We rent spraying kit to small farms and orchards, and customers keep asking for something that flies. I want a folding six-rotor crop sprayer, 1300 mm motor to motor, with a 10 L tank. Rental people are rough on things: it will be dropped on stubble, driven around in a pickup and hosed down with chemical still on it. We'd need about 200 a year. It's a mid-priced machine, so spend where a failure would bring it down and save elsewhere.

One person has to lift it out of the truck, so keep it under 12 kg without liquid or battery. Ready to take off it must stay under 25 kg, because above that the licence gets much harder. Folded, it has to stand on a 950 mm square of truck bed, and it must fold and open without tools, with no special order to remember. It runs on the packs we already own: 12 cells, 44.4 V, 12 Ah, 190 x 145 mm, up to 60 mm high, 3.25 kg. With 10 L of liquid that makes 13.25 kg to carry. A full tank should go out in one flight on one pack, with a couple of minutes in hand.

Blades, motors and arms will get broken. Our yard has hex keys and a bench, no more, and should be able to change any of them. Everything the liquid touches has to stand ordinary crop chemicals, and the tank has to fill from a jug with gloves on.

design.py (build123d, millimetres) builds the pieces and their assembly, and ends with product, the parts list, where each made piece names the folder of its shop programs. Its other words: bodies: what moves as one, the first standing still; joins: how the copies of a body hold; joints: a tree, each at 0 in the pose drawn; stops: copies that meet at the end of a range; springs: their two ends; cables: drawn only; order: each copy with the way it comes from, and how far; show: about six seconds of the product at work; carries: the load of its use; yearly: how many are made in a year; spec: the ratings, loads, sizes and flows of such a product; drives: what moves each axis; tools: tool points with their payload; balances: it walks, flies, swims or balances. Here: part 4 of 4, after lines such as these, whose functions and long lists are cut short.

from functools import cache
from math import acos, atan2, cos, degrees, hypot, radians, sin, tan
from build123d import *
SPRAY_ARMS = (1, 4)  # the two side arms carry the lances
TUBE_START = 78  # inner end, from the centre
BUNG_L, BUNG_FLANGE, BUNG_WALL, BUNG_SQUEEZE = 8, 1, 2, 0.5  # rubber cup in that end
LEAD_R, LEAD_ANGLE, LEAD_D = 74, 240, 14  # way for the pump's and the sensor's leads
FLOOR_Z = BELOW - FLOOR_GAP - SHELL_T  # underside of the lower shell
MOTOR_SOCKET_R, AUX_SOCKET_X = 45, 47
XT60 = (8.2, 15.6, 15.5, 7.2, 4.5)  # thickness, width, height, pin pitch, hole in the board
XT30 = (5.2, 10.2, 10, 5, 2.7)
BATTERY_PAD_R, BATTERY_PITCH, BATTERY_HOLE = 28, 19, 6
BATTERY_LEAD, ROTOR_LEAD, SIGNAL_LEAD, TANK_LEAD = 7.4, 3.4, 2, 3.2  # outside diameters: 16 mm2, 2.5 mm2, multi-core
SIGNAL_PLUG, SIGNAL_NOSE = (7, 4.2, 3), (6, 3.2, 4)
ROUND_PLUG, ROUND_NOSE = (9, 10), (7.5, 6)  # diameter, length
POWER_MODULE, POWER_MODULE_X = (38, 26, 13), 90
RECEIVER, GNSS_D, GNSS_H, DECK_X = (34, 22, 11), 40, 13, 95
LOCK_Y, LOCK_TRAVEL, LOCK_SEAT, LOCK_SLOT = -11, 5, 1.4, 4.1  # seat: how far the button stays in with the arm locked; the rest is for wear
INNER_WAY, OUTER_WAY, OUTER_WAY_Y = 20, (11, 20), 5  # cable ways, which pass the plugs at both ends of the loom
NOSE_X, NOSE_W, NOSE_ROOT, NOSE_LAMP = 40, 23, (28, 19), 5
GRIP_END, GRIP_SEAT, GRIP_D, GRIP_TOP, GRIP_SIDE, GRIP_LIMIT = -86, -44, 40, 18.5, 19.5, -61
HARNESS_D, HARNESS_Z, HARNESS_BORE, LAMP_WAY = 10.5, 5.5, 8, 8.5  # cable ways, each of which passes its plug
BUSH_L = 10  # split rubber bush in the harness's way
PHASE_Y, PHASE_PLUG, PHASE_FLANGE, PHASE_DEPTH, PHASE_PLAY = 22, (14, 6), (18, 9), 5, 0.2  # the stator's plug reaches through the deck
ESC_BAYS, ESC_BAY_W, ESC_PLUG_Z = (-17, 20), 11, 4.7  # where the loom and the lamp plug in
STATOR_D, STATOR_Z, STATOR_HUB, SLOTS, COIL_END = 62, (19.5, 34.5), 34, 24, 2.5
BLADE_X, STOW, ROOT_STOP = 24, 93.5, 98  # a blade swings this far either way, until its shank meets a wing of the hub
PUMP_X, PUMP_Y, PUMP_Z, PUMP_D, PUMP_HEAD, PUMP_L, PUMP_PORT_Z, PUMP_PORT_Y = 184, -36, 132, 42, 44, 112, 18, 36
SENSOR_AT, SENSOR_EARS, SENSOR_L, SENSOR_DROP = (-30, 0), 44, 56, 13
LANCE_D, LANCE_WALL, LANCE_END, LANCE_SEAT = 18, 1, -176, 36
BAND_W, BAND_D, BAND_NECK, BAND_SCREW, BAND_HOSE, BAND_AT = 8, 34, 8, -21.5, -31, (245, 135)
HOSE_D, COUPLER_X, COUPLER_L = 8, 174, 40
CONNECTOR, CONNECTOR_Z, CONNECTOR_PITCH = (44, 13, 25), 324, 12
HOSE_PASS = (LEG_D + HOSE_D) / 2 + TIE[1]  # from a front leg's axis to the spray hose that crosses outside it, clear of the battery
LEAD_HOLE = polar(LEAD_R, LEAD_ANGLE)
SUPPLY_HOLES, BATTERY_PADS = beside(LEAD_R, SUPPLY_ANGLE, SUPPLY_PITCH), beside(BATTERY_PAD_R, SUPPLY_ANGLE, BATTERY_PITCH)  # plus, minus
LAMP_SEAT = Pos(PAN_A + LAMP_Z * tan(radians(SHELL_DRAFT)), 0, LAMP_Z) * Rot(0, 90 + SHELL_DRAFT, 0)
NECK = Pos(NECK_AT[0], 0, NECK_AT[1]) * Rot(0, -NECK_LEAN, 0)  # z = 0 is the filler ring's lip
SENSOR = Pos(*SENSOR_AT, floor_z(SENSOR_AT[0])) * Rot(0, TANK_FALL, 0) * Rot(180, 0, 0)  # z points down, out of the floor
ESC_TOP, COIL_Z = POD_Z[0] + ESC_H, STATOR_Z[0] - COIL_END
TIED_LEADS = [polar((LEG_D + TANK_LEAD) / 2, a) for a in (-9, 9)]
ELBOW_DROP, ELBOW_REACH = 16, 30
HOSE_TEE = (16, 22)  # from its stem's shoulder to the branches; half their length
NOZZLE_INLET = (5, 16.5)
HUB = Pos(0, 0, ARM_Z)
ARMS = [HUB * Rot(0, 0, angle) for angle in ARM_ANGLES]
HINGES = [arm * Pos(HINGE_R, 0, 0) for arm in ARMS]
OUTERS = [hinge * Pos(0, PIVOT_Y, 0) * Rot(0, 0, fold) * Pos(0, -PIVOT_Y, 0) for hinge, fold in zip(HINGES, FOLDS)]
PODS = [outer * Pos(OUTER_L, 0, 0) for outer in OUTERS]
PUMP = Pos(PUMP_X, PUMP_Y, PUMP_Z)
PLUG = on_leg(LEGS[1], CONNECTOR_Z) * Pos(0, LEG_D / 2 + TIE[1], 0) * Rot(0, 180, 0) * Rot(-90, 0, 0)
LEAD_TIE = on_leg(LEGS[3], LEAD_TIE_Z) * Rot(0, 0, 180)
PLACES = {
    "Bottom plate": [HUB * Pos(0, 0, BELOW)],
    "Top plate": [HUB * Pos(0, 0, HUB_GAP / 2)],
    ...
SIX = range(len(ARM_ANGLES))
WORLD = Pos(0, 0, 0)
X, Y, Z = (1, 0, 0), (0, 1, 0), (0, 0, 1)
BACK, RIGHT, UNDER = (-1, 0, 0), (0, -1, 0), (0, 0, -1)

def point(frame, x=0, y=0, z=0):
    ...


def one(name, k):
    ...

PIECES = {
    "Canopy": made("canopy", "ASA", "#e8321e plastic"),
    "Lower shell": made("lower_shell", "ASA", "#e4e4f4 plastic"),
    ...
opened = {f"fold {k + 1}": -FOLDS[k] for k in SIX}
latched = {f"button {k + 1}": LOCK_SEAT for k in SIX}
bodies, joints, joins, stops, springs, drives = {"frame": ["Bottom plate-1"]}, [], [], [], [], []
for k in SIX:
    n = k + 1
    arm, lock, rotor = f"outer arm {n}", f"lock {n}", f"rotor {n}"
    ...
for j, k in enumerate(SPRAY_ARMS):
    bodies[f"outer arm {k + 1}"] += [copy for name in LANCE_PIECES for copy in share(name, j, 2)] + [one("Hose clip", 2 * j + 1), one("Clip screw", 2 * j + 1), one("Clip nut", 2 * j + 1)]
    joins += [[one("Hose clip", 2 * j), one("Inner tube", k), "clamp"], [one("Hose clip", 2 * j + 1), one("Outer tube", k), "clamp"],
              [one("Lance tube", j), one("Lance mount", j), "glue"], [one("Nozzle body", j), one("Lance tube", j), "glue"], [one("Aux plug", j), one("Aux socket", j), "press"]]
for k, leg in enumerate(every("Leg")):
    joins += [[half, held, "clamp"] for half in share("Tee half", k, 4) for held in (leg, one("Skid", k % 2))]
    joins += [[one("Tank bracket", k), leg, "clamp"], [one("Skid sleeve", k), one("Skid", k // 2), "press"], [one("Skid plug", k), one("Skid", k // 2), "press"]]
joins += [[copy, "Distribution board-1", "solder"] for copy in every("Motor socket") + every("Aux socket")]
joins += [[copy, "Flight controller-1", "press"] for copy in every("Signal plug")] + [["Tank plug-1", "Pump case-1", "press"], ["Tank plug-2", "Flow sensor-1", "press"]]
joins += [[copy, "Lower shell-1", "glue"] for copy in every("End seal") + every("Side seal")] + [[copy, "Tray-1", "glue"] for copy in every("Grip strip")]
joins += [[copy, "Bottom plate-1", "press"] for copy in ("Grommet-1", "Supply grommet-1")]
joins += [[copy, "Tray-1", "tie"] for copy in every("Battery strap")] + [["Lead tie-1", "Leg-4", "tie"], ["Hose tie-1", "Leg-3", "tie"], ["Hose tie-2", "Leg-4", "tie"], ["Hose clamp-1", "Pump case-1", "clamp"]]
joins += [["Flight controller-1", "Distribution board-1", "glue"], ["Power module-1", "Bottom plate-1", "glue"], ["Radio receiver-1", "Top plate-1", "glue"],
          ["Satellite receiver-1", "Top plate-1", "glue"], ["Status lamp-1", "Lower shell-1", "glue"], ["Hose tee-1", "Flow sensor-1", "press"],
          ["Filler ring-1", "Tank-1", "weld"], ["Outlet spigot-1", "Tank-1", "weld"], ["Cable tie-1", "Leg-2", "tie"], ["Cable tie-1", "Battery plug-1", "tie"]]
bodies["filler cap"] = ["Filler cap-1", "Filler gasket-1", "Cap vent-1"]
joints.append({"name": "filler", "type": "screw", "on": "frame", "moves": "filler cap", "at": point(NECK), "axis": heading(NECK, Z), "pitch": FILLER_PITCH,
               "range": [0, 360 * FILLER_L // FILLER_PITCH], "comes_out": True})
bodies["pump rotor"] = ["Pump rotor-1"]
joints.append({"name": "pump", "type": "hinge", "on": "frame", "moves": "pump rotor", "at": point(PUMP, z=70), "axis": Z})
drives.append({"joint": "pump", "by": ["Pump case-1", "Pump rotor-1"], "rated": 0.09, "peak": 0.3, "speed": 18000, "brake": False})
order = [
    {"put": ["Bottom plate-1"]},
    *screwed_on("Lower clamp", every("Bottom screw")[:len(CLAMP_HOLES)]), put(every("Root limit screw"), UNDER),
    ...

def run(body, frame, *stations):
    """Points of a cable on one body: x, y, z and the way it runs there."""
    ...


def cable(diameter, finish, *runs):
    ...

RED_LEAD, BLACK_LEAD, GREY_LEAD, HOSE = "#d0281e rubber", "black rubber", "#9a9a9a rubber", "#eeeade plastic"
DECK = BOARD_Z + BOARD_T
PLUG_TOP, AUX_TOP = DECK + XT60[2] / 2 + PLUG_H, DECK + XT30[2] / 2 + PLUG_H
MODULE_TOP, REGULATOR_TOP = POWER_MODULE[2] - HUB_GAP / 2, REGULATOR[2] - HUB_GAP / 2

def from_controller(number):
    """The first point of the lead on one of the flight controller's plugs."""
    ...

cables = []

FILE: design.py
for k in SIX:
    arm = f"outer arm {k + 1}"
    for side, diameter, finish in ((1, ROTOR_LEAD, RED_LEAD), (-1, ROTOR_LEAD, BLACK_LEAD), (0, SIGNAL_LEAD, GREY_LEAD)):
        y, z, lift = side * XT60[3] / 2, side * 2.9, 0.6 if side else -2.4
        start = run("frame", ARMS[k], (MOTOR_SOCKET_R, y, PLUG_TOP, Z), (55.5, y, PLUG_TOP + 10.5, X)) if side else from_controller(k) + run("frame", ARMS[k], (38, 0, 27, X), (54, 0, 26, X))
        cables.append(cable(diameter, finish, start, run("frame", ARMS[k], (66, y, 12, UNDER), (TUBE_START - BUNG_FLANGE - 0.5, y, 0, X), (TUBE_START + BUNG_L + 1, y, 0, X)),
                            run("frame", HINGES[k], (-60, 0, z, X), (-4, 4, z, X)), run(arm, OUTERS[k], (4, OUTER_WAY_Y, z, X), (20, OUTER_WAY_Y, z, X)),
                            run(arm, PODS[k], *[(x, side * 2.1, HARNESS_Z + lift, X) for x in (GRIP_SEAT - 4, GRIP_SEAT + BUSH_L)]),
                            run(arm, PODS[k], (ESC_BAYS[0] - ROUND_PLUG[1], side * 2.1, ESC_PLUG_Z + lift, X))))
    cables.append(cable(10, "#55565a fabric", run("frame", HINGES[k], (-20, 3, 0, X), (-4, 4, 0, X)), run(arm, OUTERS[k], (4, OUTER_WAY_Y, 0, X), (20, OUTER_WAY_Y, 0, X))))
    cables += [cable(1.6, "copper", run(arm, PODS[k], (x, PHASE_Y + PHASE_FLANGE[1] / 2, COIL_Z - 1, Y), (x, STATOR_D / 2 - 2.3, COIL_Z - 0.8, (0, 1, 0.2)))) for x in (-3.7, 0, 3.7)]
    cables.append(cable(1.6, GREY_LEAD, run(arm, PODS[k], (ESC_BAYS[1] + SIGNAL_PLUG[2], 0, HARNESS_Z, X), (NOSE_X, 0, HARNESS_Z, X))))

for (x, y), (hx, hy), side, finish in zip(BATTERY_PADS, SUPPLY_HOLES, (1, -1), (RED_LEAD, BLACK_LEAD)):
    bend, across = (LEAD_R - BATTERY_PAD_R) / 2, side * CONNECTOR_PITCH / 2
    cables.append(cable(BATTERY_LEAD, finish,
                        run("frame", HUB, (x, y, DECK, Z), ((x + hx) / 2, (y + hy) / 2, DECK + bend, (hx - x, hy - y, 0)), (hx, hy, DECK, UNDER), (hx, hy, FLOOR_Z - 2, UNDER),
                            (hx - 16, hy - 22, -54, (-0.7, -1, -0.15))),
                        run("frame", PLUG, (-CONNECTOR[0] / 2 - 30 - across, across, -19, Z), (-CONNECTOR[0] / 2, across, CONNECTOR[1] / 2, X))))
for side, finish in ((1, RED_LEAD), (-1, BLACK_LEAD)):
    y = side * XT30[3] / 2
    cables.append(cable(2, finish, run("frame", HUB, (AUX_SOCKET_X, y, AUX_TOP, Z), (55, y, AUX_TOP + 8, X), (63, y, 6, UNDER), (POWER_MODULE_X - POWER_MODULE[0] / 2, y, -10, X))))
    cables.append(cable(2, finish, run("frame", HUB, (-AUX_SOCKET_X, y, AUX_TOP, Z), (-54, y, AUX_TOP + 7, BACK), (-65, y, 13, (-1, 0, -0.3)), (-76, y, REGULATOR_TOP, UNDER))))
cables += [
    cable(2.4, GREY_LEAD, from_controller(6), run("frame", HUB, (42, -9, 23, X), (66, -9, 12, (1, 0, -0.6)), (78, -9, MODULE_TOP, UNDER))),  # power module
    cable(SIGNAL_LEAD, GREY_LEAD, from_controller(7), run("frame", HUB, (44, 3, 27, X), (DECK_X - RECEIVER[0] / 2, 0, 26, X))),  # radio
    cable(SIGNAL_LEAD, GREY_LEAD, from_controller(8), run("frame", HUB, (42, 11, 22, (1, -0.2, 0)), (72, 8, 8, (1, 0, -0.3)), (104, 0, 1, (1, 0, -0.3))), run("frame", HUB * LAMP_SEAT, (0, 0, -9, Z))),  # lamp
    cable(SIGNAL_LEAD, GREY_LEAD, from_controller(10), run("frame", HUB, (-44, 3, 27, BACK), (GNSS_D / 2 - DECK_X, 0, 25, BACK))),  # satellite receiver
    cable(SIGNAL_LEAD, GREY_LEAD, from_controller(11), run("frame", HUB, (-42, 11, 22, (-1, -0.2, 0)), (-66, 9, 13, (-1, 0, -0.2)), (-78, 9, REGULATOR_TOP, UNDER))),  # pump signal
]
for side, tied, start, end, plugged in (
        (-1, TIED_LEADS[0], run("frame", HUB, (-78, -10, REGULATOR_TOP, Z), (-66, -11, 14, (1, -0.3, 0)), (-52, -34, 28, (0.3, -1, 0))),
         [(60, -118, 126, (1, 0.3, 0)), (130, -30, 122, (1, 1, 0)), (170, 26, 150, Z)], PLACES["Tank plug"][0]),  # pump
        (1, TIED_LEADS[1], from_controller(9) + run("frame", HUB, (-29, -32, 28, (-0.2, -1, 0))), [(35, -105, 131, (0.4, 1, 0)), (18, -52, 127, (-0.8, 1, 0))], PLACES["Tank plug"][1])):  # flow sensor
    hx, hy = LEAD_HOLE[0] + side * TANK_LEAD, LEAD_HOLE[1]
    cables.append(cable(TANK_LEAD, BLACK_LEAD, start, run("frame", HUB, (hx, hy + 3, 6, (0, -0.3, -1)), (hx, hy, -14, UNDER), (hx, hy, FLOOR_Z - 2, UNDER)),
                        run("frame", WORLD, (-54 + side * 2, -112, 338, (0, -0.6, -1)), (-47 + side * 2, -141, 284, (0, -0.3, -1))),
                        run("frame", LEAD_TIE, (*tied, 4, UNDER), (*tied, -4, UNDER)),
                        run("frame", WORLD, (-52 + side * 2, -162, 190, UNDER), (-25, -146 + side * 2, 136, (1, 0.3, -0.4)), *end), run("frame", plugged, (0, 0, ROUND_PLUG[1], UNDER))))

# Spray line: outlet, pump, flow sensor, tee, and a hose along each side arm to its nozzle
cables += [
    cable(12, HOSE, run("frame", PLACES["Outlet elbow"][0], (0, -ELBOW_REACH, -ELBOW_DROP, RIGHT)),
          run("frame", WORLD, (68, -92, 98, (0.3, -1, 0.1)), (118, -136, 110, (1, -0.1, 0.2)), (170, -122, 138, (0.7, 1, 0.5))), run("frame", PUMP, (0, -PUMP_PORT_Y, PUMP_PORT_Z, Y))),
    cable(HOSE_D, HOSE, run("frame", PUMP, (0, PUMP_PORT_Y, PUMP_PORT_Z, Y)), run("frame", WORLD, (178, 46, 134, (-0.5, 1, -0.6)), (135, 66, 118, BACK), (70, 44, 122, (-1, -0.6, 0))),
          run("frame", SENSOR, (SENSOR_L / 2, 0, SENSOR_DROP, BACK)))]
for j, (k, side) in enumerate(zip(SPRAY_ARMS, (1, -1))):
    arm = f"outer arm {k + 1}"
    cables.append(cable(HOSE_D, HOSE, run("frame", PLACES["Hose tee"][0], (-HOSE_TEE[0], -side * HOSE_TEE[1], 0, (0, -side, 0))),
                        run("frame", WORLD, (-92, side * 100, 132, (-0.2, side, 0)), (-98, side * 137, 175, Z), (-120, side * 138, 276, Z)),
                        run("frame", PLACES["Hose tie"][j], (-side * 4, HOSE_PASS, 0, (side, 0, 0)), (side * 4, HOSE_PASS, 0, (side, 0, 0))),
                        run("frame", ARMS[k], (BAND_AT[0] - BAND_W, 0, BAND_HOSE, X), (BAND_AT[0] + BAND_W, 0, BAND_HOSE, X), (325, 4, -38, (1, 0.2, -0.2))),
                        run(arm, OUTERS[k], (22, -8, -56, (1, -0.3, 0)), (BAND_AT[1] - BAND_W, 0, BAND_HOSE, X), (COUPLER_X - COUPLER_L / 2, 0, BAND_HOSE, X))))
    cables.append(cable(6, HOSE, run(arm, OUTERS[k], (COUPLER_X + COUPLER_L / 2, 0, BAND_HOSE, X)),
                        run(arm, PODS[k], (-36, 10, -54, (1, 0.3, -0.6)), (*NOZZLE_INLET, -125, UNDER), (*NOZZLE_INLET, LANCE_END, UNDER))))


def all_six(joint, value):
    return {joint.format(k + 1): value(k) for k in SIX}


product = {
    "name": "Folding six-rotor crop sprayer, 1300 mm, 10 L",
    "yearly": 200,
    "pieces": PIECES,
    "bodies": bodies,
    "joins": joins,
    "joints": joints,
    "stops": stops,
    "springs": springs,
    "drives": drives,
    "tools": [{"on": "Tank-1", "at": [0, 0, 230], "payload_kg": 13.25}],  # 10 L of liquid and the battery
    "balances": True,  # in flight, by its six rotors; on the ground it stands on its skids
    "cables": cables,
    "order": order,
    "carries": [{"on": ["Tank-1"], "newtons": 130}],
    "show": [
        {"move": all_six("button {}", lambda k: LOCK_TRAVEL), "seconds": 0.3},
        {"move": opened, "seconds": 1.8},
        {"move": latched, "seconds": 0.3},
        {"move": {**all_six("blade {}a", lambda k: -STOW), **all_six("blade {}b", lambda k: STOW)}, "seconds": 1.1},
        {"move": {**all_six("spin {}", lambda k: 1440 * (-1) ** k), "pump": 1440}, "seconds": 3, "steady": True},
    ],
    "spec": {
        "grams": 9950,
        "volts": 44.4,
        "watts": 3000,
        "flows": [{"of": "water", "bar": 0, "in": point(NECK, z=-20), "out": point(PLACES["Outlet elbow"][0], 0, 3 - ELBOW_REACH, -ELBOW_DROP), "bore": 3}],
        "loads": [{"on": one("Prop hub", 0), "newtons": 100, "way": Z}, {"in": "Tank-1", "bar": 0.03}],  # full thrust; the tank is vented and bears only its head of liquid
    },
}
